Hand-over after the visit to the sensor calibration group

They calibrate small inertial sensors at customers' sites, and today they carry the sensors back to a laboratory. They want a portable motorised table that turns one sensor about two crossing axes, to known angles and at known rates. We expect to sell 50 a year. Works cost should stay under 5,000 euros.

What it must do:
- Bring each of the sensor's six faces uppermost.
- Turn at up to 50 deg/s on both axes and hold that rate for 4 s. Creep at 0.02 deg/s. Keep the rate steady within 0.1 deg/s.
- Set the sensor's angle within 2 arcmin on each axis, even after the sensor has been swapped.
- Carry up to 3 kg on the sensor seat, centred within 3 mm of the axes.
- Hold its angle when power fails, and stay locked while it is carried.

Limits:
- It must stay inside a 170 mm cube in every position, cable aside, and weigh 2.5 kg at most.
- 24 V DC, 20 W. The user's own stop switch must cut the drives.
- Dry rooms, 5 to 40 °C. About 200 calibrations a year for each table.

What it must fit:
- The sensor: 44.8 x 38.6 x 22 mm, 55 g, 5 V. It has four M3 clearance holes on 35 x 37 mm in ears 3.5 mm thick, and a 2.51 mm hole and slot 42.7 mm apart for locating pins.
- Their bench plate: four M4 on 103 x 43 mm, with two 3 mm locating pins 103 mm apart on the centre line.
- Their cable: one 9-contact Micro-D plug with supply, RS422 and the stop switch's two wires.

Sometimes it will stand loose on a table, and people will push the moving parts by hand.

The designer's answer:

**1. What six faces and 3 kg ask of the axes**

Zero is the sensor lying level, face up. Quarter turns each way and a half turn bring up the other faces. A run of 4 s at 50 deg/s takes 200°. I give both axes −92° to +182°, which is 274°, so both can share their inner parts.

- Unbalance: 3 kg x 9.81 x 3 mm = 0.088 N m.
- Starting: 50 deg/s in 0.1 s is 8.7 rad/s². With a load of 30 mm radius of gyration, 3 x 0.03² x 8.7 = 0.023 N m.
- Weight on the outer axis: 30 N of load and about 6 N of moving parts, so 18 N at each end.
- A hand: 100 N at 50 mm from the axis is 5 N m. The end stops must take it.

**2. Two closed frames, one inside the other**

A single-sided arm is more open, but it hangs the load 43.5 mm from the middle of its bearing pair. That is 30 N x 43.5 mm = 1.3 N m, or about 220 N on each bearing at 6 mm between centres. Held at both ends, each end sees 18 N. I therefore use a fixed ring, an outer frame and a sensor carrier. The ring and the frame each have two drums, 47 mm across. Both drums of a pair are in one piece, so their seats are bored in line.

The frame's drum caps set the size. Their rim lies 56 mm out and 23.2 mm off the line, so they sweep √(56² + 23.2²) = 60.6 mm. With the axis 90 mm up and the deck at 28 mm, they clear it by 1.4 mm.

**3. Turning without gear play**

At 20 mm radius, 2 arcmin is 0.012 mm, so ordinary gear backlash would use up the allowance. A direct brushless motor has no play, but needs current or a brake to hold an unbalanced load. I choose a ring ultrasonic motor, 36.5 mm across, direct on each shaft. Its star spring is dished 0.6 mm and pressed flat by the cap: 100 N/mm x 0.6 = 60 N. At a friction of 0.2 and 16.6 mm radius that gives 0.2 N m, also without power.

| Axis | Needed, steady | Needed, starting | Motor, rated / peak |
|---|---|---|---|
| Inner | 0.094 N m | 0.12 N m | 0.1 / 0.2 N m |
| Outer | 0.094 N m | 0.12 N m | 0.1 / 0.2 N m |

The steady torque is the load's 0.088 N m plus 0.006 N m from the sensor's counterweight (decision 5), which under another load has no sensor to balance.

A 20-bit absolute encoder sits on the same shaft: 360° / 2²⁰ = 1.2 arcsec a step.

**4. Bearings that keep the angle from 5 to 40 °C**

The motor end has two angular-contact bearings, 12 x 21 x 5, back to back. They also take the motor's 60 N of thrust and, when the inner axis is upright, 32 N of weight along it. A ground spacer sets their preload, and an M10 x 0.75 nut clamps the inner rings. The other end has one floating bearing with a wave spring.

The pair sits in a stainless housing. Over 20 K, a 21 mm seat in aluminium would grow 0.005 mm more than the bearing, as much as the whole fit. Stainless 303 grows 0.002 mm more. Housing and magnet shell have 0.02 mm of play in their seats, about 70 mm apart on the inner axis. Shifting them before tightening corrects squareness by up to 59 arcsec each way.

**5. Seating and balancing the sensor**

The seat's face lies on both axes. Two 2.5 mm dowels locate the sensor. At worst 0.008 mm of play over 42.7 mm is 39 arcsec. Wire thread inserts take the M3 screws, because 200 swaps a year would wear aluminium threads.

The sensor's centre is 11 mm in front of the axis: 55 g x 11 mm = 605 g mm. A brass plate behind the seat balances it. On the frame, a steel cap on the upper drum and four brass trim weights at the lower one are set against each other. The trim weights' heads are faced down until the frame balances.

**6. Wires across 274°**

A slip ring allows endless turning, which nobody asked for. It costs more and would lengthen the drums. A flex ribbon coiled like a clock spring does the work. It can wind from 2.5 to 4 turns, and the axis needs 0.8. It lies in a printed cup under the cap of the drum opposite the motor, and the leads go on through the hollow shaft, 7 mm in bore.

**7. A lock for carrying, and stops for hands**

The motor's friction holds any angle, but a knock can make it slip. In each drum opposite a motor, four springs push a pin 0.8 mm towards a disc on the shaft, and it drops 0.6 mm into a notch at zero. A coil draws it back: about 4.4 N against 2.1 N of springs, still to be tested. The drive first holds the axis at zero to take the side load off.

The disc also has a lug that meets a sleeved 3 mm pin 5° beyond the travel. The hand's 5 N m at 15.5 mm is 320 N. With 4.5 mm of lever the pin bends at 320 x 4.5 / 2.65 = 540 MPa, about a third of a hardened pin's yield.

**8. A base that stands still**

The base is a tray with two uprights, each 4 mm thick and 87 mm wide at the top, in steel C45. Steel is three times as stiff as aluminium at that thickness, and puts weight low when the table stands loose. The mass limit has room for it. The ring sits on top with four M3 screws and two dowels.

The 76 x 76 mm control board hangs under the deck. Its cables rise in sleeved grooves inside the uprights. The motor supply leaves and returns through the Micro-D connector, so the user's switch cuts both drives. Motors take 0.45 A x 24 V = 10.8 W and the 5 V side at most 5 W, before converter losses.

**9. Fifty a year: no tooling**

Castings would need patterns and the same boring afterwards, so cost decides for solid stock.

- Milled: base (C45, zinc and paint); ring, frame and carrier (7075, anodised); counterweight (brass). Most inside corners suit 4 and 6 mm cutters, and paired seats are finished last, in line.
- Turned: caps, shafts, housings, spacers, trim weights and lock parts, except the lock springs, which are coiled. Most fits that must run true are cut or ground in one holding.
- Printed from nylon powder: ribbon cups and hubs, whose slits and ribs would be slow to mill.
- Laser-cut: bottom cover. Etched and soldered: control board.
- Bought: motors, encoders, bearings, coils, ribbons, connectors, screws, and the two loose clamps, which are not in the model.

**10. Order of assembly**

1. Build the magnets, armatures, rotors and motor caps aside.
2. Fit inserts, dowels and counterweight to the carrier, and hold it in the frame.
3. Pass the shafts in through the open drums. Add bearings, encoder, rotor and lock from outside.
4. Lower the frame into the ring and build the outer axis the same way. Check squareness.
5. Plug in the leads, lay in the ribbons, close the caps, fit the trim weights.
6. Fit the board to the base, feed the leads through the deck, and screw down the ring.
7. Clip the cables, plug them in, close the bottom, fit the sensor.

For service, four screws free each cap. The motor's folded tail lets its cap lift 20 mm before it is unplugged.

**11. Check against the brief**

- 170 mm cube: met without the loose clamps; 129 x 143 x 150.6 mm at the highest position.
- 2.5 kg: met by estimate, 2.2 kg without the loose clamps; to be weighed.
- Six faces, and room for a 4 s run at 50 deg/s: met by the 274° of travel.
- Top rate, creep and steadiness: to be tested.
- 2 arcmin: to be tested; the dowels also let the sensor turn by up to 39 arcsec in the plane of its seat.
- 3 kg: missed for want of room; in front of the seat only about 0.5 kg of steel fits. The torque would suffice on paper, but only just: 0.094 against 0.1 N m if the load's centre lies on the counterweight's side. Bearing friction comes on top, so this is to be tested. The counterweight balances only the 55 g sensor. Before release the buyer must say whether 0.5 kg is enough. If 3 kg stands, carrier, frame, ring and base must grow, and whether they then still keep to the 170 mm cube and 2.5 kg has to be worked out. In the model they still have the size that leaves room for only about 0.5 kg.
- Holding without power: met by calculation, 0.2 against 0.094 N m.
- Locked for carrying: met by calculation, but only at level zero and with about 0.4° of play each way. The springs keep the pin in up to about 12 times gravity along its axis (2.1 N on 18 g of moving parts); harder knocks are to be tested. The encoders, not the locks, keep the zeros.
- Pushed by hand: the stop pin bears the 100 N by calculation. With the lock in, the same hand puts 5 N m / 11.2 mm = 450 N on the lock pin, which sits only 0.6 mm deep. Whether pin and notch bear that has to be worked out before release. Standing loose, the table tips at about 2.2 x 9.81 x 50 / 150 = 7 N at its top, so it has to be steadied or screwed down. Two loose screw clamps with 30 mm of reach therefore come in the box, one for each foot, and hold the feet to the table's edge. A hand's 100 N at the top is 15 N m. The clamps grip 25 mm behind the tray's edge, so each must press with 300 N. They grip under the table top, where the cube leaves only 170 − 150.6 = 19 mm, so before release the buyer must say whether they may stay outside the cube and the 2.5 kg.
- 24 V, 20 W: about 19 W at most by estimate; to be tested.
- Stop switch: met, as the supply of both motors runs through it.
- Bench plate: met, with M4 holes on 103 x 43 mm and two 3 mm pin holes 103 mm apart.
- Sensor: met, with M3 threads on 35 x 37 mm and dowels 42.7 mm apart.
- Cable: the 9-contact Micro-D socket suits it, but its jackposts are M2. The buyer must say which thread the plug's screws have; if it is another, the jackposts must change.
- Dry rooms, 5 to 40 °C: there are no seals, only close caps. The lock's pull when hot is to be tested.
- 200 calibrations a year: motor wear to be tested; 0.05 mm costs 5 N of the 60 N.
- 5,000 euros: not costed; bought parts and shop hours must be priced before release. Shared axis parts, ribbons and work without tooling serve it.

design.py (build123d, millimetres) builds the pieces and their assembly, and ends with product, the parts list, where each made piece names the folder of its shop programs. Its other words: bodies: what moves as one, the first standing still; joins: how the copies of a body hold; joints: a tree, each at 0 in the pose drawn; after: joints that move first; stops: copies that meet at the end of a range; springs: their two ends; cables: drawn only; order: each copy with the way it comes from, and how far; show: about six seconds of the product at work; carries: the load of its use; yearly: how many are made in a year; spec: the ratings, loads, sizes and flows of such a product; drives: what moves each axis; tools: tool points with their payload. Part 1 of 3:

FILE: design.py
"""Portable two-axis gimbal rotation table for calibrating MEMS inertial sensors."""
import math

from build123d import *


# Axes
AXIS_Z = 90  # axis 1 above the underside; axis 2 crosses it
TILT = 40  # the outer frame leans back from upright
OFF_LEVEL = 90 - TILT  # axis 1 from its level zero
TRAVEL = (-92, 182)  # from zero on both axes: each of the sensor's six faces comes uppermost
OVERRUN = 5  # from the controller's limit to the cushioned stop
EDGE = 0.3  # edge break and lead-in
BLEND = 3.5  # inside corners left by a 6 mm cutter
SMALL_BLEND = 2.2  # inside corners left by a 4 mm cutter
BALL_BLEND = 3  # root radius left by a 6 mm ball mill

# Threads and pins: pitch, clearance hole, head diameter
PITCH = {2: 0.4, 2.5: 0.45, 3: 0.5, 4: 0.7, 5: 0.8}
CLEAR = {2: 2.2, 2.5: 2.7, 3: 3.4, 4: 4.5}
FLAT_HEAD = {2: 3.8, 2.5: 4.7, 3: 5.5}  # ISO 14581
HEAD_CONE = {2: 4.4, 2.5: 5.5, 3: 6.3}  # where the head's cone would meet its face: the ISO 15065 countersink
SINK_D = {2: 4, 2.5: 6, 3: 6.3}  # the countersink is no wider than this
CAP_HEAD = {2: 3.8, 3: 5.5}
COUNTERBORE = {2: 4.2, 3: 6}
DOWEL_D, DOWEL_PRESS, DOWEL_SLIP = 2.5, 2.48, 2.55  # ISO 2338 m6, and its holes
SHORT_DOWEL_L, LONG_DOWEL_L = 5, 6

# Base
TRAY_L, TRAY_W, TRAY_H, TRAY_R = 93, 100, 29, 2
DECK_Z, DECK_RIM, DECK_R = 28, 1.5, 5.5
UPRIGHT_T, UPRIGHT_W = 4, 87
UPRIGHT_X = TRAY_L / 2 - UPRIGHT_T  # inner face
SCALLOP_R = 19.5
LIGHTENING_D, LIGHTENING_Y, LIGHTENING_Z = 11, 15, 42
SADDLE_R = 24.5
PAD_X, PAD_W, PAD_H = 51.5, 7, 6  # screw bosses at the uprights' top corners
FOOT_L, FOOT_W, FOOT_T, FOOT_R = 112, 58, 4, 3
FOOT_HOLES = [(x, y) for x in (-51.5, 51.5) for y in (-21.5, 21.5)]  # for M4
FOOT_DOWELS, FOOT_DOWEL_D, FOOT_DOWEL_DEPTH = [(x, 0) for x, _ in FOOT_HOLES[::2]], 3, 3.2  # H7, for the bench's dowels
BAY_L, BAY_W, BAY_Z, BAY_R = 78, 78, 22, 4.2  # room of the board
WIRE_BAY_L, WIRE_BAY_W = 89, 26
COVER_L, COVER_W, COVER_T, COVER_R = 90, 94, 2.5, 4
COVER_SEAT, COVER_PLAY, COVER_SCREW_L = 2.8, 0.2, 6  # the cover and its screws lie above the mounting plane
COVER_CORNERS = [(x, y) for x in (-31, 31) for y in (-42, 42)]  # drilled through the deck
COVER_MIDDLES = [(0, -42), (0, 42)]
GROOVE_D = 4
GROOVES = [(x, y) for x in (-UPRIGHT_X, UPRIGHT_X) for y in (-2.6, 2.6)]  # cable ways up the uprights
DECK_SLOT_L, DECK_SLOT_W, DECK_SLOT_R = 6, 12, 2.6  # at the grooves' feet; the board's plugs pass it
DECK_SLOT_X = (WIRE_BAY_L - DECK_SLOT_L) / 2
CLIP_Z, CLIP_L, CLIP_H, CLIP_T, CLIP_ARCH = (51, 61), 18, 5, 0.8, 1.96  # clips over the grooves
PORT_X, PORT_W, PORT_TOP, PORT_Z = 52, 24, 15.5, 10  # boss of the connector

# Micro-D connector, 9 contacts: the MIL-DTL-83513 shell, in its metric version J30J with M2 jacks
MICRO_D_W, MICRO_D_H, MICRO_D_T, MICRO_D_JACKS = 19.9, 7.8, 2.3, 7.2
MICRO_D_BODY_W, MICRO_D_BODY_H, MICRO_D_BODY_R, MICRO_D_SHELL = 10.2, 6.9, 1.1, 4.5
MICRO_D_BACK, MICRO_D_PLUG_T, MICRO_D_PLUG_L = 5, 2, 6.5
MICRO_D_PLAY, MICRO_D_SINK = 0.3, 2
JACKPOST_STUD, JACKPOST_BORE, JACKSCREW_L = 6, 3.6, 5
MICRO_D_X = PORT_X - MICRO_D_SINK

# Guard ring
RING_H, RING_WALL, RING_R, RING_REACH = 23, 4.5, 60, 71.5
RING_OUT_X, RING_IN_X, RING_CORNER = 54, 42, 8
RING_FLARE_R, RING_FLARE_Y = 10, 33.5  # the flank sweeps out to the drum's end
RING_Z = AXIS_Z - RING_H / 2  # top of the uprights
CONE_X, CONE_R = 37, 18.5  # inner end of the ring's drums
RING_SCREWS = [(x, y) for x in (-46, 46) for y in (-40, 40)]
RING_SCREW_L, RING_SCREW_GRIP = 20, 15.5
RING_DOWELS, RING_DOWEL_DEPTH = [(44.5, 31), (-44.5, -31)], 3.8
SENSOR_R, SENSOR_WELL_D, SENSOR_SEAT_X, SENSOR_TIP_X, SENSOR_L = 29, 11, 52, 36, 18
SENSOR_D, SENSOR_PITCH, SENSOR_SLOT_W, SENSOR_SLOT_X = 4, 0.5, 3.2, 55.5

# Outer frame
FRAME_W, FRAME_H, FRAME_D, FRAME_R = 69, 87, 22, 7
WINDOW_W, WINDOW_H = 59, 74
HUB_R = 14.5
BOSS_R, BOSS_Z = 17.5, 32  # inner end of the frame's drums
PEG_R, PEG_Z = 4.3, 50.5
PEGS = [(x, y) for x in (-21.5, 21.5) for y in (-17, 17)]
DUCT_W, DUCT_X, DUCT_Z, DUCT_R, DUCT_START = 4, 32, 41, 7, 24.8  # cable groove in the window
FEED_SLOT_Z, FEED_SLOT_W = (46.5, 50), 3.2  # wire feed slot in the upper drum
MAGNET_D, MAGNET_H, MAGNET_POCKET_D = 3, 2, 3.1  # target of the zero sensor

# Carrier and payload
CARRIER_W, CARRIER_D, CARRIER_H, SEAT_T, CHEEK_T, CHEEK_R = 42, 20, 59, 5, 6, 2
CHEEK_Z, FLANGE_RECESS_D, SEAT_DOWEL_DEPTH = 27.5, 25.4, 3.2  # seat of a stub shaft
SEAT_WINDOW_W = 15  # lets one reamer pass through both cheeks
IMU_W, IMU_L, IMU_H, IMU_EAR = 38.6, 44.8, 22, 3.5
IMU_SCREWS = [(x, z) for x in (-17.5, 17.5) for z in (-18.5, 18.5)]
INSERT_D, INSERT_L = 3.65, 4.5  # DIN 8140 wire thread inserts for these M3 screws
IMU_DOWELS = [(-11, -19), (12, 17)]  # the sensor fits one way round only
IMU_DOWEL_FIT, IMU_SLOT_L = 2.51, 2.9  # its hole and its slot clock it within 1 arcmin
IMU_SEAM_Y, IMU_HEAD_D, IMU_HEAD_Y, IMU_HEAD_Z = -4.7, 3.5, -12.5, 3.5  # base plate's seam, and the screw in each flank
CHEEK_HOLES, CHEEK_HOLE_D = [(-16, -3), (16, -3)], 3  # in the upper cheek
IMU_NOTCH_Z, IMU_PLUG_Y, IMU_PLUG_H = 15.6, -17.7, 5.7
BOOT_D, BOOT_BEND = 4.6, 2.6
BOOT_PATH = [(-3.3, IMU_PLUG_Y, IMU_NOTCH_Z + IMU_PLUG_H), (-3.3, IMU_PLUG_Y, 23), (-6, -22, 32), (1, -22.5, 32.5), (2.5, -18.5, 26.5)]
WEIGHT_W, WEIGHT_H, WEIGHT_T, WEIGHT_R, WEIGHT_GRIP = 41, 46, 5, 3, 1.8  # balances the sensor
WEIGHT_SCREWS = [(x, z) for x in (-14, 14) for z in (-10, 10)]
PAYLOAD_OFFSET = 3  # of the rated load's centre from the axes
TRIM_HEAD_D, TRIM_HEAD_H, TRIM_SLOT, TRIM_RELIEF = 6.5, 1.8, 1.2, 1.5
FRAME_TRIM, CARRIER_TRIM = (5, 8), (3, 6)  # thread and length
CARRIER_TRIM_Y, CARRIER_TRIM_Z = -5.5, -26.5

# Drums. Heights count outward from the face that a stub shaft is screwed to; +x points at the cable channel.
DRUM_R, DRUM_END = 23.5, 26.5
DRUM_BORE, DRUM_FLOOR, DRUM_SEAT = 38, 11, 26
CAP_T, CROWN_H, CROWN_FOOT_R, CROWN_R, CAP_SCREW_R = 2, 1.5, 18.7, 14.5, 21
SEAM = 0.2
CAP_SPIGOT_H, CAP_SPIGOT_IN, CAP_EAVES_Z, CAP_WELL_D, CAP_SKIN, CAP_PLAY = 0.8, 17.8, 27.7, 18, 1, 0.06
CHANNEL_IN, CHANNEL_OUT, CHANNEL_W, FRAME_MOUTH_W = 17, 21.7, 13, 4.6  # in the frame it narrows under the drum's floor
CHANNEL_FOOT, ENTRY_X, ENTRY_Z = 6.5, (39.5, 46.3), 18  # the cables enter the ring's drums from below
HOUSING_SCREW_R, HOUSING_SCREW_L, HOUSING_GRIP, CAP_SCREW_L = 15.5, 5, 1.2, 6
PILOT_PLAY = 0.02  # on the diameter of every spigot but the caps'

# Stub shaft and bearings, 12 x 21 x 5
BEARING_D, BEARING_OD, BEARING_B, BALL_CIRCLE, BALL_D = 12, 21, 5, 16.5, 2.4
FLANGE_D, FLANGE_T, FLANGE_SCREW_R, FLANGE_SCREW_L = 25, 2.5, 9.5, 6
SPIGOT_D, SPIGOT_L, SHAFT_BORE, SHOULDER_D = 10, 2.5, 7, 14
BEARING_Z, RIB_T, RIB_D = 3.5, 1, 19
RIB_Z = BEARING_Z + BEARING_B
HOUSING_TOP = RIB_Z + RIB_T + BEARING_B
HOUSING_D, HUB_D, SPACER_BORE = 37, 14, 12.1
JOURNAL_D, PAIRED_SEAT, FLOATING_SEAT = 11.995, 21.005, 21.02  # h5, H5 and G7: the thin rings are pushed on by hand, and the nut clamps them
FLAT_X, FLAT_Z, JOURNAL_END, FLAT_PLAY = 5.05, 15, 20.5, 0.07  # two flats, which clock a hub within 1.3 degrees until the nut clamps it
NUT_D, NUT_PITCH, NUT_OD, NUT_T, NUT_Z, RELIEF_D, THREAD_LEAD = 10, 0.75, 14, 2.5, 22, 8.9, 0.5  # 1.5 kN is 45 MPa in its three threads
NUT_SLOT_W, NUT_SLOT_H = 1.5, 1
SHAFT_END = NUT_Z + NUT_T

# Encoder and ring ultrasonic motor
READER_T, READER_BORE, READER_SCREW_R, READER_SCREW_ANGLES = 2, 19, 16, (70, 180, 290)
READER_PILOT_D, READER_PILOT_H = 24, 0.8
CODE_RING_D, CODE_RING_T, ENCODER_GAP = 28, 1, 0.5
CODE_RING_Z = HOUSING_TOP + READER_T + ENCODER_GAP
# The motor's star spring is dished 0.6 when free and lies flat when the cap is on: 60 N, of which 0.05 of wear or stack error takes 5.
STAR_Z, STAR_T, STAR_D, STAR_ARMS, STAR_ARM_W = 18.3, 0.35, 35, 8, 5
ROTOR_Z, ROTOR_BORE, ROTOR_PAD_W, ROTOR_RIB_D, ROTOR_RIB_Z = 19, 22, 2, 28.5, 21.7
MOTOR_D, MOTOR_TRACK_D, MOTOR_CONTACT_Z, MOTOR_TEETH = 36.5, 30, 20.5, 45
STATOR_SEAT_Z, STATOR_T, STATOR_BORE, STATOR_FLANGE_D, STATOR_SCREW_R = 24.5, 2, 18, 28, 11.5
STATOR_PILOT_H, STATOR_SCREW_L, NUT_ROOM_D, NUT_ROOM_Z = 1, 5, 15.4, 25.5

# Lock. The coil's 340 turns pull 4.4 N at the pulse's 0.8 A across the open gap, against 2.1 N of springs, and hold 5 N at 0.16 A, against 2.7 N.
# Magnet and springs both act on the axis, where the armature's sleeve slides in the shell.
SHELL_TOP, SHELL_BORE, WAVE_H = 16.5, 16, 1.2
COIL_IN, COIL_OUT, COIL_Z = 19, 25, 12.2
POLE_GAP = 0.15  # the inner pole stands back, so that remanence holds the armature with only 0.15 N
LEAD_NOTCH_W, LEAD_NOTCH_Z = 5, 15
LOCK_STROKE, ARMATURE_T, ARMATURE_D = 0.8, 2.2, 36.5
ARMATURE_TOP = SHELL_TOP + ARMATURE_T
GUIDE_D, GUIDE_PRESS, GUIDE_BORE, GUIDE_Z = 15.95, 15.89, 14.4, 8.8  # the armature's sleeve
# The pin's slim cone is self-locking in the notch, and its collar lands on the disc, so that the cone never wedges.
# The drive holds the axis at zero, within the pin's play, while the coil draws it; away from zero its tip rides on the disc's full ring.
LOCK_R, LOCK_PIN_D, LOCK_PIN_PRESS, LOCK_CONE = 11.2, 4, 3.98, 5
LOCK_PIN_Z, LOCK_TIP_Z, LOCK_COLLAR_D, NOTCH_PLAY = 16.6, 19.8, 5.5, 0.05
SPRING_D, SPRING_WIRE, SPRING_L, SPRING_FREE, SPRING_POCKET_D = 2.5, 0.2, 4, 7.5, 2.8
SPRING_R, SPRING_ANGLE = 15.5, 22.5
DISC_D, DISC_T, DISC_BORE, DISC_HUB_Z, LUG_D, NOTCH_R = 25, 2, 12.05, 17.5, 34, 8.6
DISC_Z = NUT_Z - DISC_T
LOCK_CONE_Z = DISC_Z - LOCK_STROKE  # the face of the pin's collar
# The stop pin also dowels the shell to the drum, and keeps the armature from turning. A hand's 100 N on a frame drum is 320 N on it: a third of its yield.
STOP_R, STOP_ANGLE, STOP_PIN_Z, STOP_HOLE_Z = 15.5, 70, 8.3, 7.7
STOP_PIN_D, STOP_PIN_L, STOP_PIN_PRESS, STOP_PIN_SLIP, STOP_SLOT_W = 3, 14, 2.98, 3.03, 3.05
STOP_D, STOP_L, STOP_GRIP = 5, 2.5, 0.1  # its sleeve
LUG_MIDDLE = STOP_ANGLE + 180 - sum(TRAVEL) / 2
LUG_ANGLE = 180 - (TRAVEL[1] - TRAVEL[0]) / 2 - OVERRUN - math.degrees(math.asin(STOP_D / 2 / STOP_R))  # each way from its middle
SWITCH_AT, SWITCH_L, SWITCH_W, SWITCH_PITCH = (15.5, 1.2), 3, 2, 1.9

# Cable wrap under each lock cap. A flex ribbon, coiled like a clock spring, carries all wires across the axis, so that no lead twists.
# It can wind from 2.5 to 4 turns; the axis takes 0.8 of a turn, and strains its copper by 0.05 % each way.
WRAP_Z, WRAP_FLOOR, WRAP_R, WRAP_WALL, WRAP_HOLE_D, WRAP_PLAY = 22.5, 0.8, 15.8, 1, 15, 0.2
WRAP_EARS, WRAP_POCKET_W, ZERO_POCKET = (80, 180, 280), 10, -20  # pockets in the drum; the zero sensor's lead has one more
SKIRT_IN, SKIRT_OUT = 17.7, 18.7  # the skirt keeps the leads off the lug
WRAP_HUB_D, WRAP_HUB_Z, WRAP_HUB_TOP, WRAP_WELL, WRAP_SLIT = 17, 23.6, 28.7, 4.2, 0.8
RIBBON_W, RIBBON_T, RIBBON_TURNS, RIBBON_BEND, RIBBON_GAP = 3, 0.5, 3, 1.6, 1  # five loose leaves of 0.1
RIBBON_OUT_Z, RIBBON_IN_Z = WRAP_Z + WRAP_FLOOR + RIBBON_W / 2, SHAFT_END + RIBBON_W / 2  # its middle at the case and at the hub
RIBBON_WAYS, RIBBON_WAY_W, RIBBON_WAY_Z = (0, 90, 180, 270), 6, 27  # reliefs in a lock cap, which fits four ways round
TERMINAL_H = 2  # in the hub of axis 1, where the frame's leads are soldered to the ribbon

# Control board, in its own coordinates; it hangs parts down
BOARD_L, BOARD_W, BOARD_T, BOARD_R, STANDOFF_H, STANDOFF_STUD, STANDOFF_BORE = 76, 76, 1.6, 3, 5, 3, 4
BOARD_HOLES = [(x, y) for x in (-33, 33) for y in (-22.5, 22.5)]  # for M3
BOARD_Z = BAY_Z - STANDOFF_H
PLUG_H = 5.7  # Molex PicoBlade, mated
SOCKETS = {"motor 1": (-31, 31.5, 270), "motor 2": (31, 31.5, 270), "encoder 1": (-30, -34, 0), "zero": (-20.5, -34, 0), "lock 1": (-11, -34, 0),
           "encoder 2": (1, -34, 0), "imu": (13, -34, 0), "lock 2": (23.5, -34, 0)}
TRANSFORMERS = [(x, 25) for x in (-19.2, -6.4, 6.4, 19.2)]  # one for each motor phase
TRANSFORMER_L, TRANSFORMER_W, TRANSFORMER_H, BOBBIN_H, CORE_W = 12, 11, 11.5, 2.5, 7.6  # EP10
INLET_X, INLET_L, INLET_H = 29, 8, 4.8  # JST PH, side entry

# Harness
CABLE_D, CABLE_BEND, CABLE_FLOOR = 1.5, 5, 3.9
ZERO_LEAD_D, ZERO_LEAD_BEND, ZERO_LEAD_Z = 1.2, 3.7, 24.3
ZERO_LEAD_WAY = [(18.1, -56), (19.7, -90)]  # radius and angle of its corners in the drum
TAIL_T, TAIL_BEND, TAIL_X, TAIL_FOLD_Y = 0.2, 0.6, 19.1, 5  # flex tails of the parts in a drum
TAB_X, TAB_Y, TAB_T = 19.3, -1.7, 1.3  # the terminals that they start from
NANO_T, NANO_W, NANO_WIDE, NANO_Y = 2.3, 3.8, 8.6, 2.1  # 8-way and 24-way connectors in the drums
NANO_Z, NANO_SOCKET_H, NANO_PLUG_H, NANO_NOSE, NANO_WALL = 15.5, 3.5, 2.5, 1.5, 0.4
NANO_X, NANO_TOP = CHANNEL_OUT - NANO_T / 2, NANO_Z + NANO_SOCKET_H + NANO_PLUG_H
DUCT_LANE = (30.6, 37.5)  # the cables in the frame's groove
SLEEVE_BORE, SLEEVE_Z, SLEEVE_L, TUBE_GRIP, SLIT = 3.4, 21.5, 43, 0.04, 0.1  # slit sleeving in the uprights' grooves
GROMMET_T, GROMMET_H = 0.5, 1.5  # in the ring's cable entries
LINER_BORE, LINER_Z = 6.4, -1.5  # in the shafts that the cables pass
GRIP_Z, GRIP_L = (-20, 20), 25  # strips that hold and cover the cables in the frame's groove
LANE, LANE_R = 0.85, 20.2  # half the pitch of the cables, and their radius in a drum

ON_FLOOR = (Align.CENTER, Align.CENTER, Align.MIN)
HANGING = (Align.CENTER, Align.CENTER, Align.MAX)

# The four drums: two in the ring's coordinates, two in the frame's
NEAR_DRUM = Plane((FRAME_W / 2, 0, 0), x_dir=(0, 0, -1), z_dir=(1, 0, 0))
FAR_DRUM = Plane((-FRAME_W / 2, 0, 0), x_dir=(0, 0, -1), z_dir=(-1, 0, 0))
UPPER_DRUM = Plane((0, 0, CHEEK_Z), x_dir=(1, 0, 0), z_dir=(0, 0, 1))
LOWER_DRUM = Plane((0, 0, -CHEEK_Z), x_dir=(1, 0, 0), z_dir=(0, 0, -1))
# The four seats of the stub shafts: two on the frame, two on the carrier; +x points at the dowel
NEAR_HUB = Plane((FRAME_W / 2, 0, 0), x_dir=(0, 1, 0), z_dir=(1, 0, 0))
FAR_HUB = Plane((-FRAME_W / 2, 0, 0), x_dir=(0, -1, 0), z_dir=(-1, 0, 0))
UPPER_CHEEK = UPPER_DRUM
LOWER_CHEEK = Plane((0, 0, -CHEEK_Z), x_dir=(-1, 0, 0), z_dir=(0, 0, -1))


def polar(radius, angle):
    return radius * math.cos(math.radians(angle)), radius * math.sin(math.radians(angle))


def square(radius, start=45):
    """Four places on a bolt circle."""
    return [polar(radius, start + 90 * k) for k in range(4)]


READER_SCREWS = [polar(READER_SCREW_R, angle) for angle in READER_SCREW_ANGLES]
SPRINGS = square(SPRING_R, SPRING_ANGLE)
STOP_AT = polar(STOP_R, STOP_ANGLE)


def cone_r(z):
    """Radius of the released lock pin's cone at a height."""
    return LOCK_PIN_D / 2 + (LOCK_TIP_Z - z) * math.tan(math.radians(LOCK_CONE))


def notch_half(z):
    """Half the width of the lock disc's notch at a height."""
    return cone_r(z - LOCK_STROKE) + NOTCH_PLAY


def half_section(*points):
    """A (radius, height) outline to revolve about z."""
    with BuildSketch(Plane.XZ) as outline:
        Polygon(*points, align=None)
    return outline.sketch


def tap_depths(d, screw):
    """Full thread and drilled depth of a blind hole that a screw enters so far."""
    return round(screw + 1.5 * PITCH[d], 1), round(screw + 3.2 * PITCH[d], 1)


def drill_point(d):
    return d / 2 / math.tan(math.radians(70))


def tapped_hole(d, screw, drilled=None):
    """A tapped hole from z = 0 down, with its drill's point."""
    thread, depth = tap_depths(d, screw)
    depth, core = drilled or depth, d - PITCH[d]
    with BuildPart() as hole:
        revolve(half_section((0, 0), (d / 2, 0), (d / 2, -thread), (core / 2, -thread), (core / 2, -depth), (0, -depth - drill_point(core))), Axis.Z)
    return hole.part


def countersunk_hole(d, depth):
    """A clearance hole from z = 0 down that takes a flat head flush; it runs out through a shoulder that stands beside it."""
    cone, mouth, hole = HEAD_CONE[d] / 2, SINK_D[d] / 2, CLEAR[d] / 2
    with BuildPart() as sink:
        revolve(half_section((0, d / 2), (mouth, d / 2), (mouth, mouth - cone), (hole, hole - cone), (hole, -depth), (0, -depth)), Axis.Z)
    return sink.part


def barrel_on_bar(radius, bar):
    """A circle that blends into a bar along x."""
    reach = math.sqrt((radius + BLEND) ** 2 - (bar / 2 + BLEND) ** 2) + 1
    with BuildSketch() as outline:
        Circle(radius)
        Rectangle(2 * reach, bar)
        fillet([v for v in outline.vertices() if abs(abs(v.Y) - bar / 2) < 0.01 and abs(v.X) < reach - 0.5], BLEND)
    return outline.sketch


def keyed_bore(d=JOURNAL_D + PILOT_PLAY):
    """Bore of all that turns with a stub shaft: round, with two flats."""
    with BuildSketch() as bore:
        Circle(d / 2)
        Rectangle(2 * (FLAT_X + FLAT_PLAY), d + 1, mode=Mode.INTERSECT)
    return bore.sketch


def tube(outside, bore, length):
    with BuildPart() as piece:
        Cylinder(outside / 2, length, align=ON_FLOOR)
        Hole(bore / 2)
    return piece.part


def wall_pockets(width, angles, play=0):
    """Pockets in the wall of a drum's bore."""
    with BuildSketch() as pockets:
        with Locations(*[Rot(0, 0, angle) for angle in angles]), Locations(((CHANNEL_IN + CHANNEL_OUT) / 2, 0)):
            RectangleRounded(CHANNEL_OUT - CHANNEL_IN - 2 * play, width - 2 * play, SMALL_BLEND - play)
    return pockets.sketch


def drum_room(mouth_w, pockets):
    """All that is cut out of a drum: seat, bore, cable channel and tapped holes. A lock drum has pockets, and the hole of the stop pin."""
    seat, bore = DRUM_SEAT / 2, DRUM_BORE / 2
    with BuildPart() as room:
        revolve(half_section((0, 0), (seat, 0), (seat, DRUM_FLOOR - EDGE), (seat + EDGE, DRUM_FLOOR), (bore, DRUM_FLOOR),
                             (bore, DRUM_END - EDGE), (bore + EDGE, DRUM_END), (0, DRUM_END)), Axis.Z)
        for width, foot, top in ((CHANNEL_W, DRUM_FLOOR, DRUM_END), (mouth_w, CHANNEL_FOOT, DRUM_FLOOR)):
            with BuildSketch(Plane.XY.offset(foot)):
                add(wall_pockets(width, [0]))
            extrude(amount=top - foot)
        with Locations(*[(x, y, DRUM_FLOOR) for x, y in square(HOUSING_SCREW_R)]):
            add(tapped_hole(2, HOUSING_SCREW_L - HOUSING_GRIP))
        with Locations(*[(x, y, DRUM_END) for x, y in square(CAP_SCREW_R)]):
            add(tapped_hole(2, CAP_SCREW_L - CAP_T))
        if pockets:
            with BuildSketch(Plane.XY.offset(WRAP_Z)):
                add(wall_pockets(WRAP_POCKET_W, pockets))
            extrude(amount=DRUM_END - WRAP_Z)
            with Locations((*STOP_AT, STOP_HOLE_Z)):
                Cylinder(STOP_PIN_SLIP / 2, DRUM_FLOOR - STOP_HOLE_Z, align=ON_FLOOR)
    return room.part


def shaft_seat(wall, spigot_depth, dowel_depth):
    """Holes for a stub shaft: spigot, dowel and four M2.5."""
    with BuildPart() as holes:
        revolve(half_section((0, 0), (SPIGOT_D / 2 + EDGE, 0), (SPIGOT_D / 2, -EDGE), (SPIGOT_D / 2, -spigot_depth), (0, -spigot_depth)), Axis.Z)
        with Locations(*square(FLANGE_SCREW_R)):
            Cylinder(2.5 / 2, wall, align=HANGING)
        with Locations((FLANGE_SCREW_R, 0)):
            Cylinder(DOWEL_PRESS / 2, dowel_depth, align=HANGING)
    return holes.part


def cover_outline(play=0):
    with BuildSketch() as outline:
        RectangleRounded(COVER_L + 2 * play, COVER_W + 2 * play, COVER_R + play)
    return outline.sketch


def make_base():
    with BuildPart() as base:
        # Block of the tray and the uprights
        with BuildSketch():
            RectangleRounded(TRAY_L, TRAY_W, TRAY_R)
        extrude(amount=RING_Z)
        # Scallops, saddles and lightening holes, along axis 1
        with BuildSketch(Plane.YZ) as side:
            Rectangle(TRAY_W, TRAY_H + SCALLOP_R, align=(Align.CENTER, Align.MIN))
            Rectangle(UPRIGHT_W, RING_Z, align=(Align.CENTER, Align.MIN))
            with Locations(*[(s * TRAY_W / 2, TRAY_H + SCALLOP_R) for s in (-1, 1)]):
                Circle(SCALLOP_R, mode=Mode.SUBTRACT)
            with Locations((0, AXIS_Z)):
                Circle(SADDLE_R, mode=Mode.SUBTRACT)
            fillet([v for v in side.vertices() if abs(v.Y - RING_Z) < 0.01 and abs(v.X) < SADDLE_R], BLEND)
            with Locations(*[(s * LIGHTENING_Y, LIGHTENING_Z) for s in (-1, 1)]):
                Circle(LIGHTENING_D / 2, mode=Mode.SUBTRACT)
        extrude(amount=TRAY_L, both=True, mode=Mode.INTERSECT)
        # Screw bosses under the ring
        with BuildSketch(Plane.XZ.offset(UPRIGHT_W / 2 - PAD_W)) as pads:
            with Locations((0, RING_Z)):
                Rectangle(2 * PAD_X, PAD_H, align=(Align.CENTER, Align.MAX))
                Rectangle(TRAY_L, PAD_H + BALL_BLEND + 1, align=(Align.CENTER, Align.MAX))
            fillet([v for v in pads.vertices() if abs(v.Y - RING_Z + PAD_H) < 0.01 and abs(v.X) < PAD_X - 1], BALL_BLEND)
        add(mirror(extrude(amount=PAD_W), Plane.XZ, mode=Mode.PRIVATE))
        # The room between the uprights, and the deck inside its rim
        with Locations((0, 0, TRAY_H)):
            Box(2 * UPRIGHT_X, TRAY_W, RING_Z, align=ON_FLOOR, mode=Mode.SUBTRACT)
        with BuildSketch(Plane.XY.offset(DECK_Z)):
            RectangleRounded(2 * UPRIGHT_X, TRAY_W - 2 * DECK_RIM, DECK_R)
        extrude(amount=TRAY_H - DECK_Z, mode=Mode.SUBTRACT)
        # Feet
        with BuildSketch() as feet:
            Rectangle(FOOT_L, FOOT_W)
            Rectangle(TRAY_L, FOOT_W + 4 * FOOT_R)
            fillet([v for v in feet.vertices() if abs(abs(v.Y) - FOOT_W / 2) < 0.01], FOOT_R)
            with Locations(*FOOT_HOLES):
                Circle(CLEAR[4] / 2, mode=Mode.SUBTRACT)
        extrude(amount=FOOT_T)
        # Connector boss, its recess and window
        with BuildSketch(Plane.YZ.offset(TRAY_L / 2)) as port:
            Rectangle(PORT_W, PORT_TOP, align=(Align.CENTER, Align.MIN))
            Rectangle(PORT_W + 2 * BLEND, FOOT_T, align=(Align.CENTER, Align.MIN))
            fillet([v for v in port.vertices() if v.Y > 1 and abs(abs(v.X) - PORT_W / 2) < 0.01], SMALL_BLEND)
        extrude(amount=PORT_X - TRAY_L / 2)
        with BuildSketch(Plane.YZ.offset(PORT_X)):
            with Locations((0, PORT_Z)):
                RectangleRounded(MICRO_D_W + 2 * MICRO_D_PLAY, MICRO_D_H + 2 * MICRO_D_PLAY, SMALL_BLEND)
        extrude(amount=-MICRO_D_SINK, mode=Mode.SUBTRACT)
        with BuildSketch(Plane.YZ.offset(PORT_X)):
            with Locations((0, PORT_Z)):
                RectangleRounded(MICRO_D_BODY_W + 2 * MICRO_D_PLAY, MICRO_D_BODY_H + 2 * MICRO_D_PLAY, MICRO_D_BODY_R)
            with Locations(*[(s * MICRO_D_JACKS, PORT_Z) for s in (-1, 1)]):
                Circle(2 / 2)
        extrude(amount=UPRIGHT_X - PORT_X, mode=Mode.SUBTRACT)
        # Room of the board, open below
        with BuildSketch() as bay:
            Rectangle(BAY_L, BAY_W)
            Rectangle(WIRE_BAY_L, WIRE_BAY_W)
            fillet([v for v in bay.vertices() if abs(v.X) > BAY_L / 2 + 1 or abs(v.Y) > WIRE_BAY_W], BAY_R)
            fillet([v for v in bay.vertices() if abs(abs(v.X) - BAY_L / 2) < 0.01 and abs(v.Y) < WIRE_BAY_W], 1)
        extrude(amount=BAY_Z, mode=Mode.SUBTRACT)
        extrude(cover_outline(COVER_PLAY), amount=COVER_SEAT, mode=Mode.SUBTRACT)
        with Locations(*[(x, y, BAY_Z) for x, y in GROOVES]):
            Cylinder(GROOVE_D / 2, RING_Z, align=ON_FLOOR, mode=Mode.SUBTRACT)
        with BuildSketch(Plane.XY.offset(BAY_Z)):
            with Locations((-DECK_SLOT_X, 0), (DECK_SLOT_X, 0)):
                RectangleRounded(DECK_SLOT_L, DECK_SLOT_W, DECK_SLOT_R)
        extrude(amount=DECK_Z + EDGE - BAY_Z, mode=Mode.SUBTRACT)
        # Tapped holes and dowel holes
        for places, z, hole in ((COVER_CORNERS, COVER_SEAT, tapped_hole(3, COVER_SCREW_L - COVER_T, TRAY_H)), (COVER_MIDDLES, COVER_SEAT, tapped_hole(3, COVER_SCREW_L - COVER_T)),
                                (BOARD_HOLES, BAY_Z, tapped_hole(3, STANDOFF_STUD))):
            with Locations(*[Location((x, y, z), (180, 0, 0)) for x, y in places]):
                add(hole, mode=Mode.SUBTRACT)
        with Locations(*[(x, y, RING_Z) for x, y in RING_SCREWS]):
            add(tapped_hole(3, RING_SCREW_L - RING_SCREW_GRIP), mode=Mode.SUBTRACT)
        with Locations(*[(x, y, RING_Z) for x, y in RING_DOWELS]):
            Cylinder(DOWEL_SLIP / 2, RING_DOWEL_DEPTH, align=HANGING, mode=Mode.SUBTRACT)
        with Locations(*FOOT_DOWELS):
            Cylinder(FOOT_DOWEL_D / 2, FOOT_DOWEL_DEPTH, align=ON_FLOOR, mode=Mode.SUBTRACT)
    return base.part


def make_bottom_cover():
    with BuildPart() as cover:  # its outer face is z = 0
        extrude(cover_outline(), amount=-COVER_T)
        with Locations(*COVER_CORNERS, *COVER_MIDDLES):
            add(countersunk_hole(3, COVER_T), mode=Mode.SUBTRACT)
    return cover.part


def ring_plan(radius, half_width, corner):
    """Two arcs joined by straight flanks."""
    centre = RING_REACH - RING_R
    shoulder = centre + math.sqrt(radius ** 2 - half_width ** 2)
    with BuildSketch() as plan:
        with BuildLine():
            for s in (-1, 1):
                ThreePointArc((s * half_width, s * shoulder), (0, s * (centre + radius)), (-s * half_width, s * shoulder))
                Line((s * half_width, -shoulder), (s * half_width, shoulder))
        make_face()
        fillet(plan.vertices(), corner)
    return plan.sketch


def make_guard_ring():
    end = FRAME_W / 2 + DRUM_END
    with BuildPart() as ring:
        # The band; its rear half mirrors the front
        with BuildSketch():
            Rectangle(2 * end, 2 * RING_FLARE_Y)
            with Locations(*[(x * (RING_OUT_X + RING_FLARE_R), y * RING_FLARE_Y) for x in (-1, 1) for y in (-1, 1)]):
                Circle(RING_FLARE_R, mode=Mode.SUBTRACT)
            add(ring_plan(RING_R, RING_OUT_X, RING_CORNER))
            add(ring_plan(RING_R - RING_WALL, RING_IN_X, RING_CORNER), mode=Mode.SUBTRACT)
        extrude(amount=RING_H / 2, both=True)
        # Drums, coned at their inner ends
        for drum, pockets in ((NEAR_DRUM, (*WRAP_EARS, ZERO_POCKET)), (FAR_DRUM, ())):
            with BuildSketch(drum.offset(RING_IN_X - FRAME_W / 2)):
                add(barrel_on_bar(DRUM_R, RING_H), rotation=90)
            extrude(amount=end - RING_IN_X)
            with Locations(drum.offset(CONE_X - FRAME_W / 2).location):
                Cone(CONE_R, DRUM_R, RING_IN_X - CONE_X, align=ON_FLOOR)
            with Locations(drum.location):
                add(drum_room(CHANNEL_W, pockets), mode=Mode.SUBTRACT)
        # Cable entries under the drums
        with BuildSketch(Plane.XY.offset(-ENTRY_Z)):
            with Locations(*[(s * sum(ENTRY_X) / 2, 0) for s in (-1, 1)]):
                RectangleRounded(ENTRY_X[1] - ENTRY_X[0], CHANNEL_W, SMALL_BLEND)
        extrude(amount=-DRUM_R, mode=Mode.SUBTRACT)
        # Well of the zero sensor, and the slot that takes its lead into the drum
        with Locations(Location((SENSOR_SEAT_X, -SENSOR_R, 0), (0, 90, 0))):
            Cylinder(SENSOR_WELL_D / 2, end, align=ON_FLOOR, mode=Mode.SUBTRACT)
            Cylinder(SENSOR_D / 2, SENSOR_SEAT_X - RING_IN_X, align=HANGING, mode=Mode.SUBTRACT)
        with Locations((SENSOR_SLOT_X, -SENSOR_R, 0)):
            Box(end, SENSOR_R, SENSOR_SLOT_W, align=(Align.MIN, Align.MIN, Align.CENTER), mode=Mode.SUBTRACT)
        # Screws and dowels into the uprights
        with Locations(*[(x, y, RING_H / 2) for x, y in RING_SCREWS]):
            CounterBoreHole(CLEAR[3] / 2, COUNTERBORE[3] / 2, RING_H - RING_SCREW_GRIP)
        with Locations(*[(x, y, -RING_H / 2) for x, y in RING_DOWELS]):
            Cylinder(DOWEL_PRESS / 2, RING_DOWEL_DEPTH, align=ON_FLOOR, mode=Mode.SUBTRACT)
    return ring.part


def peg_plan(to_bar):
    """The four pegs, blended into the lower drum and, beside the bar, into that too."""
    x, y = PEGS[-1]
    span, a, b = math.hypot(x, y), DRUM_R + BLEND, PEG_R + BLEND
    turn = math.degrees(math.acos((span ** 2 + a ** 2 - b ** 2) / (2 * span * a)))
    ahead, behind = (polar(a, math.degrees(math.atan2(y, x)) + s * turn) for s in (1, -1))
    if to_bar:
        behind = (x + math.sqrt(b ** 2 - (y - FRAME_D / 2 - BLEND) ** 2), FRAME_D / 2 + BLEND)
    with BuildSketch() as plan:
        Polygon((0, 0), *([(behind[0], 0)] if to_bar else []), behind, (x, y), ahead, align=None)
        with Locations(ahead, behind):
            Circle(BLEND, mode=Mode.SUBTRACT)
        with Locations((x, y)):
            Circle(PEG_R)
        mirror(about=Plane.YZ)
        mirror(about=Plane.XZ)
        Circle(DRUM_R)
    return plan.sketch


def duct_outline():
    with BuildSketch(Plane.XZ) as outline:
        with Locations(((DUCT_START - DUCT_R + DUCT_X) / 2, 0)):
            RectangleRounded(DUCT_X - DUCT_START + DUCT_R, 2 * DUCT_Z, DUCT_R)
    return outline.sketch


def make_outer_frame():
    end, bar = CHEEK_Z + DRUM_END, (FRAME_W - WINDOW_W) / 2
    with BuildPart() as frame:
        # The closed frame, with the pegs' webs at its lower bar
        with BuildSketch(Plane.XY.offset(-WINDOW_H / 2)):
            add(peg_plan(to_bar=True))
        extrude(amount=(WINDOW_H - FRAME_H) / 2)
        with BuildSketch(Plane.XY.offset(WINDOW_H / 2)):
            add(barrel_on_bar(DRUM_R, FRAME_D))
        extrude(amount=(FRAME_H - WINDOW_H) / 2)
        Box(FRAME_W, FRAME_D, FRAME_H)
        for hub in (NEAR_HUB, FAR_HUB):
            with BuildSketch(hub):
                add(barrel_on_bar(HUB_R, FRAME_D), rotation=90)
            extrude(amount=-bar)
        with BuildSketch(Plane.XZ):
            RectangleRounded(FRAME_W, FRAME_H, FRAME_R)
            RectangleRounded(WINDOW_W, WINDOW_H, BLEND, mode=Mode.SUBTRACT)
        extrude(amount=FRAME_W, both=True, mode=Mode.INTERSECT)
        # Drums with their inner bosses
        with BuildSketch(Plane.XZ) as half:
            Polygon((0, BOSS_Z), (BOSS_R, BOSS_Z), (BOSS_R, WINDOW_H / 2), (DRUM_R, WINDOW_H / 2), (DRUM_R, end), (0, end), align=None)
            fillet(half.vertices().sort_by_distance((BOSS_R, WINDOW_H / 2))[0], BALL_BLEND)
            mirror(about=Plane.XZ)
        revolve(axis=Axis.Z)
        # Pegs for the trim weights
        with BuildSketch(Plane.XY.offset(-FRAME_H / 2)):
            add(peg_plan(to_bar=False))
        extrude(amount=FRAME_H / 2 - PEG_Z)
        with Locations(*[Location((x, y, -PEG_Z), (180, 0, 0)) for x, y in PEGS]):
            add(tapped_hole(*FRAME_TRIM), mode=Mode.SUBTRACT)
        # Inside of the drums, and the seats of the axis 1 shafts
        for drum, pockets in ((UPPER_DRUM, WRAP_EARS), (LOWER_DRUM, ())):
            with Locations(drum.location):
                add(drum_room(FRAME_MOUTH_W, pockets), mode=Mode.SUBTRACT)
        with Locations(NEAR_HUB.location, FAR_HUB.location):
            add(shaft_seat(bar, bar, bar), mode=Mode.SUBTRACT)
        # Cable groove from the near hub to both drums
        extrude(duct_outline(), amount=DUCT_W / 2, both=True, mode=Mode.SUBTRACT)
        with BuildSketch(Plane.YZ.offset(CHANNEL_OUT - SMALL_BLEND)):
            SlotCenterPoint((0, sum(FEED_SLOT_Z) / 2), (0, FEED_SLOT_Z[1]), FEED_SLOT_W)
        extrude(amount=DRUM_R, mode=Mode.SUBTRACT)
        with Locations(Location((FRAME_W / 2, 0, -SENSOR_R), (0, 90, 0))):
            Cylinder(MAGNET_POCKET_D / 2, MAGNET_H, align=HANGING, mode=Mode.SUBTRACT)
    return frame.part


def make_carrier():
    inner = CARRIER_H / 2 - CHEEK_T
    with BuildPart() as carrier:
        # Two cheeks joined by the seat, whose face lies on both axes
        with BuildSketch(Plane.XY.offset(inner), Plane.XY.offset(-CARRIER_H / 2)):
            RectangleRounded(CARRIER_W, CARRIER_D, CHEEK_R)
        extrude(amount=CHEEK_T)
        Box(CARRIER_W, SEAT_T, 2 * inner, align=(Align.CENTER, Align.MIN, Align.CENTER))
        with Locations(UPPER_CHEEK.location, LOWER_CHEEK.location):
            Cylinder(FLANGE_RECESS_D / 2, CHEEK_T, align=ON_FLOOR, mode=Mode.SUBTRACT)
            add(shaft_seat(CHEEK_Z - inner, CHEEK_Z - inner, SEAT_DOWEL_DEPTH), mode=Mode.SUBTRACT)
        with BuildSketch(Plane.XZ):
            RectangleRounded(SEAT_WINDOW_W, 2 * inner, SMALL_BLEND)
            with Locations(*IMU_SCREWS):
                Circle(INSERT_D / 2)
            with Locations(*WEIGHT_SCREWS):
                Circle(3 / 2)
            with Locations(*IMU_DOWELS):
                Circle(DOWEL_PRESS / 2)
        extrude(amount=-SEAT_T, mode=Mode.SUBTRACT)
        with Locations(*[(x, y, inner) for x, y in CHEEK_HOLES]):
            Cylinder(CHEEK_HOLE_D / 2, CHEEK_T, align=ON_FLOOR, mode=Mode.SUBTRACT)
        with Locations(*CARRIER_TRIMS):
            add(tapped_hole(*CARRIER_TRIM), mode=Mode.SUBTRACT)
    return carrier.part


def make_counterweight():
    with BuildPart() as weight:
        with BuildSketch():
            RectangleRounded(WEIGHT_W, WEIGHT_H, WEIGHT_R)
        extrude(amount=WEIGHT_T)
        with Locations(*[(x, y, WEIGHT_T) for x, y in WEIGHT_SCREWS]):
            CounterBoreHole(CLEAR[3] / 2, COUNTERBORE[3] / 2, WEIGHT_T - WEIGHT_GRIP)
    return weight.part


def trim_weight(d, length):
    """A brass slug with a thread and a screwdriver slot; it is screwed home, and its head is faced down to balance."""
    head, relief, neck = TRIM_HEAD_D / 2, TRIM_RELIEF, d / 2 - 0.7 * PITCH[d]
    with BuildPart() as weight:
        revolve(half_section((0, -length), (neck, -length), (d / 2, d / 2 - neck - length), (d / 2, -relief), (neck, -relief), (neck, 0), (head, 0),
                             (head, TRIM_HEAD_H - EDGE), (head - EDGE, TRIM_HEAD_H), (0, TRIM_HEAD_H)), Axis.Z)
        with Locations((0, 0, TRIM_HEAD_H)):
            Box(TRIM_HEAD_D, TRIM_SLOT, TRIM_SLOT / 2, align=HANGING, mode=Mode.SUBTRACT)
    return weight.part


def make_frame_trim_weight():
    return trim_weight(*FRAME_TRIM)


def make_carrier_trim_weight():
    return trim_weight(*CARRIER_TRIM)


def cap(*inside):
    """A crowned drum cap on its spigot; inside runs from the spigot's end to the axis."""
    spigot, foot, rim = (DRUM_BORE - CAP_PLAY) / 2, DRUM_END - CAP_SPIGOT_H, DRUM_END + CAP_T
    with BuildPart() as lid:
        revolve(half_section((0, rim + CROWN_H), (CROWN_R, rim + CROWN_H), (CROWN_FOOT_R, rim), (DRUM_R - EDGE, rim), (DRUM_R, rim - EDGE),
                             (DRUM_R, DRUM_END + SEAM), (DRUM_R - SEAM, DRUM_END), (spigot, DRUM_END), (spigot, foot + EDGE), (spigot - EDGE, foot), *inside), Axis.Z)
        with Locations(*[(x, y, rim) for x, y in square(CAP_SCREW_R)]):
            add(countersunk_hole(2, CAP_T), mode=Mode.SUBTRACT)
    return lid.part


def make_lock_cap():
    ceiling = DRUM_END + CAP_T + CROWN_H - CAP_SKIN
    with BuildPart() as lid:
        add(cap((CAP_SPIGOT_IN, DRUM_END - CAP_SPIGOT_H), (CAP_SPIGOT_IN, CAP_EAVES_Z), (CAP_WELL_D / 2, CAP_EAVES_Z), (CAP_WELL_D / 2, ceiling), (0, ceiling)))
        # The ribbon passes through the spigot, from the wrap case to its plug
        with BuildSketch(Plane.XY.offset(RIBBON_WAY_Z)):
            add(wall_pockets(RIBBON_WAY_W, RIBBON_WAYS))
        extrude(amount=DRUM_END - CAP_SPIGOT_H - RIBBON_WAY_Z, mode=Mode.SUBTRACT)
    return lid.part


def make_balance_cap():
    """The frame's lock cap: being of steel, it outweighs the motor drum by as much as the trim weights make up."""
    return make_lock_cap()


def make_motor_cap():
    foot, pilot, tip = DRUM_END - CAP_SPIGOT_H, (STATOR_BORE - PILOT_PLAY) / 2, STATOR_SEAT_Z - STATOR_PILOT_H
    with BuildPart() as lid:
        add(cap((STATOR_FLANGE_D / 2, foot), (STATOR_FLANGE_D / 2, STATOR_SEAT_Z), (pilot, STATOR_SEAT_Z), (pilot, tip + EDGE), (pilot - EDGE, tip),
                (NUT_ROOM_D / 2, tip), (NUT_ROOM_D / 2, NUT_ROOM_Z), (0, NUT_ROOM_Z)))
        with Locations(*[Location((x, y, STATOR_SEAT_Z), (180, 0, 0)) for x, y in square(STATOR_SCREW_R)]):
            add(tapped_hole(2, STATOR_SCREW_L - STATOR_T), mode=Mode.SUBTRACT)
    return lid.part


def make_stub_shaft():
    spigot, bore, journal, thread = (SPIGOT_D - PILOT_PLAY) / 2, SHAFT_BORE / 2, JOURNAL_D / 2, NUT_D / 2
    with BuildPart() as shaft:
        revolve(half_section((bore + EDGE, -SPIGOT_L), (spigot - EDGE, -SPIGOT_L), (spigot, EDGE - SPIGOT_L), (spigot, 0), (FLANGE_D / 2, 0), (FLANGE_D / 2, FLANGE_T),
                             (SHOULDER_D / 2, FLANGE_T), (SHOULDER_D / 2, BEARING_Z), (journal, BEARING_Z), (journal, JOURNAL_END - EDGE), (journal - EDGE, JOURNAL_END),
                             (RELIEF_D / 2, JOURNAL_END), (RELIEF_D / 2, NUT_Z), (thread, NUT_Z), (thread, SHAFT_END - THREAD_LEAD), (thread - THREAD_LEAD, SHAFT_END),
                             (bore + EDGE, SHAFT_END), (bore, SHAFT_END - EDGE), (bore, EDGE - SPIGOT_L)), Axis.Z)
        with Locations((0, 0, FLAT_Z)), PolarLocations(FLAT_X, 2):
            Box(BEARING_D, BEARING_D, SHAFT_END, align=(Align.MIN, Align.CENTER, Align.MIN), mode=Mode.SUBTRACT)
        with Locations(*[(x, y, FLANGE_T) for x, y in square(FLANGE_SCREW_R)]):
            add(countersunk_hole(2.5, FLANGE_T), mode=Mode.SUBTRACT)
        with Locations((FLANGE_SCREW_R, 0, FLANGE_T)):
            Hole(DOWEL_SLIP / 2, FLANGE_T)
    return shaft.part


def cartridge(top, *inside):
    """A steel insert for a drum: spigot, flange and the first bearing seat; inside runs from the top down to that seat."""
    spigot, seat = (DRUM_SEAT - PILOT_PLAY) / 2, inside[-1][0]
    with BuildPart() as insert:
        revolve(half_section((seat, BEARING_Z + EDGE), (seat + EDGE, BEARING_Z), (spigot - EDGE, BEARING_Z), (spigot, BEARING_Z + EDGE), (spigot, DRUM_FLOOR),
                             (HOUSING_D / 2, DRUM_FLOOR), (HOUSING_D / 2, top - EDGE), (HOUSING_D / 2 - EDGE, top), *inside), Axis.Z)
        with Locations(*[(x, y, top) for x, y in square(HOUSING_SCREW_R)]):
            CounterBoreHole(CLEAR[2] / 2, COUNTERBORE[2] / 2, top - DRUM_FLOOR - HOUSING_GRIP, top - DRUM_FLOOR)
    return insert.part


def make_bearing_housing():
    seat, pilot, tip = PAIRED_SEAT / 2, (READER_PILOT_D - PILOT_PLAY) / 2, HOUSING_TOP + READER_PILOT_H
    with BuildPart() as housing:
        add(cartridge(HOUSING_TOP, (pilot, HOUSING_TOP), (pilot, tip - EDGE), (pilot - EDGE, tip), (seat + EDGE, tip), (seat, tip - EDGE),
                      (seat, RIB_Z + RIB_T), (RIB_D / 2, RIB_Z + RIB_T), (RIB_D / 2, RIB_Z), (seat, RIB_Z)))
        with Locations(*[(x, y, HOUSING_TOP) for x, y in READER_SCREWS]):
            Hole(2 / 2, HOUSING_TOP - DRUM_FLOOR)
    return housing.part

def make_bearing_spacer():
    """Ground to suit: one between the paired bearings sets their preload, one behind them the encoder's gap."""
    return tube(HUB_D, SPACER_BORE, RIB_T)


def make_rotor_spacer():
    """Through it the nut clamps the motor's spring, the code ring and the bearings."""
    return tube(HUB_D, SPACER_BORE, NUT_Z - STAR_Z - STAR_T)


def make_lock_spacer():
    """Ground to suit, it sets the lock pin's 0.2 of clearance; being non-magnetic, it keeps the flux out of the disc."""
    return tube(HUB_D, SPACER_BORE, DISC_HUB_Z - RIB_Z)


def make_magnet_shell():
    floor, pole, bore = RIB_Z + WAVE_H, SHELL_TOP - POLE_GAP, SHELL_BORE / 2
    with BuildPart() as shell:
        add(cartridge(SHELL_TOP, (COIL_OUT / 2, SHELL_TOP), (COIL_OUT / 2, COIL_Z), (COIL_IN / 2, COIL_Z), (COIL_IN / 2, pole),
                      (bore, pole), (bore, floor), (FLOATING_SEAT / 2, floor)))
        with Locations((COIL_OUT / 2 - 1, 0, LEAD_NOTCH_Z)):
            Box(HOUSING_D, LEAD_NOTCH_W, SHELL_TOP, align=(Align.MIN, Align.CENTER, Align.MIN), mode=Mode.SUBTRACT)
        with Locations(*[(x, y, SHELL_TOP) for x, y in SPRINGS]):
            Hole(SPRING_POCKET_D / 2, SPRING_L)
        with Locations((*STOP_AT, SHELL_TOP)):
            Hole(STOP_PIN_PRESS / 2, SHELL_TOP - DRUM_FLOOR)
    return shell.part


def make_armature():
    with BuildPart() as armature:
        with BuildSketch():
            Circle(ARMATURE_D / 2)
            Circle(GUIDE_PRESS / 2, mode=Mode.SUBTRACT)
            with Locations((0, LOCK_R)):
                Circle(LOCK_PIN_PRESS / 2, mode=Mode.SUBTRACT)
            SlotCenterPoint(STOP_AT, polar(STOP_R - EDGE, STOP_ANGLE), STOP_SLOT_W, mode=Mode.SUBTRACT)
        extrude(amount=ARMATURE_T)
    return armature.part


def make_armature_sleeve():
    r, bore, lead = GUIDE_D / 2, GUIDE_BORE / 2, EDGE / 2
    with BuildPart() as sleeve:
        revolve(half_section((bore, GUIDE_Z), (r - lead, GUIDE_Z), (r, GUIDE_Z + EDGE), (r, ARMATURE_TOP - EDGE), (r - lead, ARMATURE_TOP), (bore, ARMATURE_TOP)), Axis.Z)
    return sleeve.part


def make_lock_pin():
    r, collar = LOCK_PIN_D / 2, LOCK_COLLAR_D / 2
    with BuildPart() as pin:
        revolve(half_section((0, LOCK_PIN_Z), (r - EDGE, LOCK_PIN_Z), (r, LOCK_PIN_Z + EDGE), (r, ARMATURE_TOP), (collar, ARMATURE_TOP), (collar, LOCK_CONE_Z),
                             (cone_r(LOCK_CONE_Z), LOCK_CONE_Z), (r, LOCK_TIP_Z), (0, LOCK_TIP_Z)), Axis.Z)
    return pin.part


def make_lock_spring():
    return tube(SPRING_D, SPRING_D - 2 * SPRING_WIRE, SPRING_L)


def make_lock_disc():
    """A full plate for the lock pin to ride on, with a notch that takes its cone at zero, and a lug whose flanks meet the stop pin."""
    mouth, throat = notch_half(DISC_Z), notch_half(NUT_Z)
    flanks = (LUG_MIDDLE - LUG_ANGLE, LUG_MIDDLE + LUG_ANGLE)
    with BuildPart() as disc:
        with BuildSketch(Plane.XY.offset(DISC_Z)) as plate:
            Circle(LUG_D / 2)
            Polygon((0, 0), *[polar(LUG_D, angle) for angle in flanks], align=None, mode=Mode.INTERSECT)
            Circle(DISC_D / 2)
            fillet([plate.vertices().sort_by_distance(polar(DISC_D / 2, angle))[0] for angle in flanks], SMALL_BLEND)
        extrude(amount=DISC_T)
        with BuildSketch(Plane.XZ.offset(-NOTCH_R)):
            Polygon((-mouth, DISC_Z), (mouth, DISC_Z), (throat, NUT_Z), (-throat, NUT_Z), align=None)
        extrude(amount=-DISC_D / 2, mode=Mode.SUBTRACT)
        with BuildSketch(Plane.XY.offset(DISC_HUB_Z)):
            Circle(HUB_D / 2)
        extrude(amount=DISC_Z - DISC_HUB_Z)
        extrude(keyed_bore(DISC_BORE), amount=NUT_Z, mode=Mode.SUBTRACT)
    return disc.part


def make_wrap_case():
    """The ribbon's fixed cup: its ears lie in the drum's pockets, and the cap bears on its wall."""
    with BuildPart() as case:
        # Floor, with the ears and a bridge to the cable channel
        with BuildSketch(Plane.XY.offset(WRAP_Z)):
            Rectangle(SKIRT_OUT, CHANNEL_W, align=(Align.MIN, Align.CENTER))
            with Locations(*[Rot(0, 0, angle) for angle in WRAP_EARS]):
                Rectangle(SKIRT_OUT, WRAP_POCKET_W - 2 * SMALL_BLEND, align=(Align.MIN, Align.CENTER))
            Circle(SKIRT_OUT, mode=Mode.INTERSECT)
            Circle(WRAP_R + WRAP_WALL)
            add(wall_pockets(WRAP_POCKET_W, WRAP_EARS, WRAP_PLAY))
            Circle(WRAP_HOLE_D / 2, mode=Mode.SUBTRACT)
        extrude(amount=WRAP_FLOOR)
        # Wall, and the slit in which the ribbon's outer end is bonded
        with Locations((0, 0, WRAP_Z)):
            add(tube(2 * (WRAP_R + WRAP_WALL), 2 * WRAP_R, CAP_EAVES_Z - WRAP_Z))
        with Locations((WRAP_R - RIBBON_GAP, 0, WRAP_Z)):
            Box(DRUM_R, WRAP_SLIT, DRUM_END, align=(Align.MIN, Align.CENTER, Align.MIN), mode=Mode.SUBTRACT)
        # Skirt
        with BuildSketch(Plane.XY.offset(DISC_Z)):
            Circle(SKIRT_OUT)
            Circle(SKIRT_IN, mode=Mode.SUBTRACT)
            Rectangle(DRUM_R, CHANNEL_W, align=(Align.MIN, Align.CENTER), mode=Mode.INTERSECT)
        extrude(amount=WRAP_Z - DISC_Z)
    return case.part


def make_wrap_hub():
    """The ribbon's turning hub: it sits on the shaft nut, with two ribs in the nut's slot."""
    socket, r, slit = (NUT_OD + WRAP_PLAY) / 2, WRAP_HUB_D / 2, WRAP_SLIT / 2
    with BuildPart() as hub:
        revolve(half_section((socket + EDGE, WRAP_HUB_Z), (r, WRAP_HUB_Z), (r, WRAP_HUB_TOP), (0, WRAP_HUB_TOP), (0, SHAFT_END), (socket, SHAFT_END), (socket, WRAP_HUB_Z + EDGE)), Axis.Z)
        with BuildSketch(Plane.XY.offset(WRAP_HUB_Z)):
            Rectangle(socket + r, NUT_SLOT_W - WRAP_PLAY)
            Circle(NUT_D / 2 + WRAP_PLAY, mode=Mode.SUBTRACT)
        extrude(amount=SHAFT_END - WRAP_HUB_Z)
        # The well, and the flared slit in which the ribbon's inner end is bonded
        with BuildSketch(Plane.XY.offset(SHAFT_END)):
            Rectangle(WRAP_WELL, WRAP_WELL)
            Polygon((0, 0), (0, -r), (slit + RIBBON_GAP, -r), (slit, RIBBON_BEND - r), (slit, 0), align=None)
            mirror(about=Plane.YZ)
        extrude(amount=WRAP_HUB_TOP - SHAFT_END, mode=Mode.SUBTRACT)
    return hub.part


def make_control_board():
    with BuildPart() as board:
        with BuildSketch():
            RectangleRounded(BOARD_L, BOARD_W, BOARD_R)
            with Locations(*BOARD_HOLES):
                Circle(CLEAR[3] / 2, mode=Mode.SUBTRACT)
        extrude(amount=BOARD_T)
    return board.part


# Bought parts


def lead_tab(start, z):
    """The terminal of a part in a drum, which reaches into the cable channel."""
    with BuildPart() as tab:
        with Locations((start, TAB_Y, z)):
            Box(TAB_X - start, CABLE_D, TAB_T, align=(Align.MIN, Align.CENTER, Align.MIN))
    return tab.part


def make_motor_stator():
    track, rim, flange, under = MOTOR_TRACK_D / 2, MOTOR_D / 2, STATOR_FLANGE_D / 2, STATOR_SEAT_Z - STATOR_T
    with BuildPart() as stator:
        revolve(half_section((STATOR_BORE / 2, under), (flange, under), (flange, under + 0.5), (track, under + 0.5), (track, MOTOR_CONTACT_Z), (rim, MOTOR_CONTACT_Z),
                             (rim, STATOR_SEAT_Z), (track, STATOR_SEAT_Z), (track, under + 1.2), (flange, under + 1.2), (flange, STATOR_SEAT_Z), (STATOR_BORE / 2, STATOR_SEAT_Z)), Axis.Z)
        with Locations((0, 0, MOTOR_CONTACT_Z)):
            with PolarLocations((track + rim) / 2, MOTOR_TEETH):
                Box(rim - track + 1, 0.6, 1.8, align=ON_FLOOR, mode=Mode.SUBTRACT)
        with Locations(*[Location((x, y, under), (180, 0, 0)) for x, y in square(STATOR_SCREW_R)]):
            add(countersunk_hole(2, STATOR_T), mode=Mode.SUBTRACT)
        add(lead_tab(rim - 1, STATOR_SEAT_Z - TAB_T))
    return stator.part


def make_motor_rotor():
    bore, rib, rim, pad, foot = ROTOR_BORE / 2, ROTOR_RIB_D / 2, MOTOR_D / 2, STAR_D / 2, STAR_Z + STAR_T
    with BuildPart() as rotor:
        revolve(half_section((bore, ROTOR_Z), (pad - ROTOR_PAD_W, ROTOR_Z), (pad - ROTOR_PAD_W, foot), (pad, foot), (pad, ROTOR_Z), (rim, ROTOR_Z), (rim, MOTOR_CONTACT_Z),
                             (rib, MOTOR_CONTACT_Z), (rib, ROTOR_RIB_Z), (bore, ROTOR_RIB_Z)), Axis.Z)
    return rotor.part


def make_motor_spring():
    with BuildPart() as spring:
        with BuildSketch(Plane.XY.offset(STAR_Z)):
            with PolarLocations(STAR_D / 4, STAR_ARMS):
                Rectangle(STAR_D / 2, STAR_ARM_W)
            Circle(HUB_D / 2 + EDGE)
            add(keyed_bore(), mode=Mode.SUBTRACT)
        extrude(amount=STAR_T)
    return spring.part
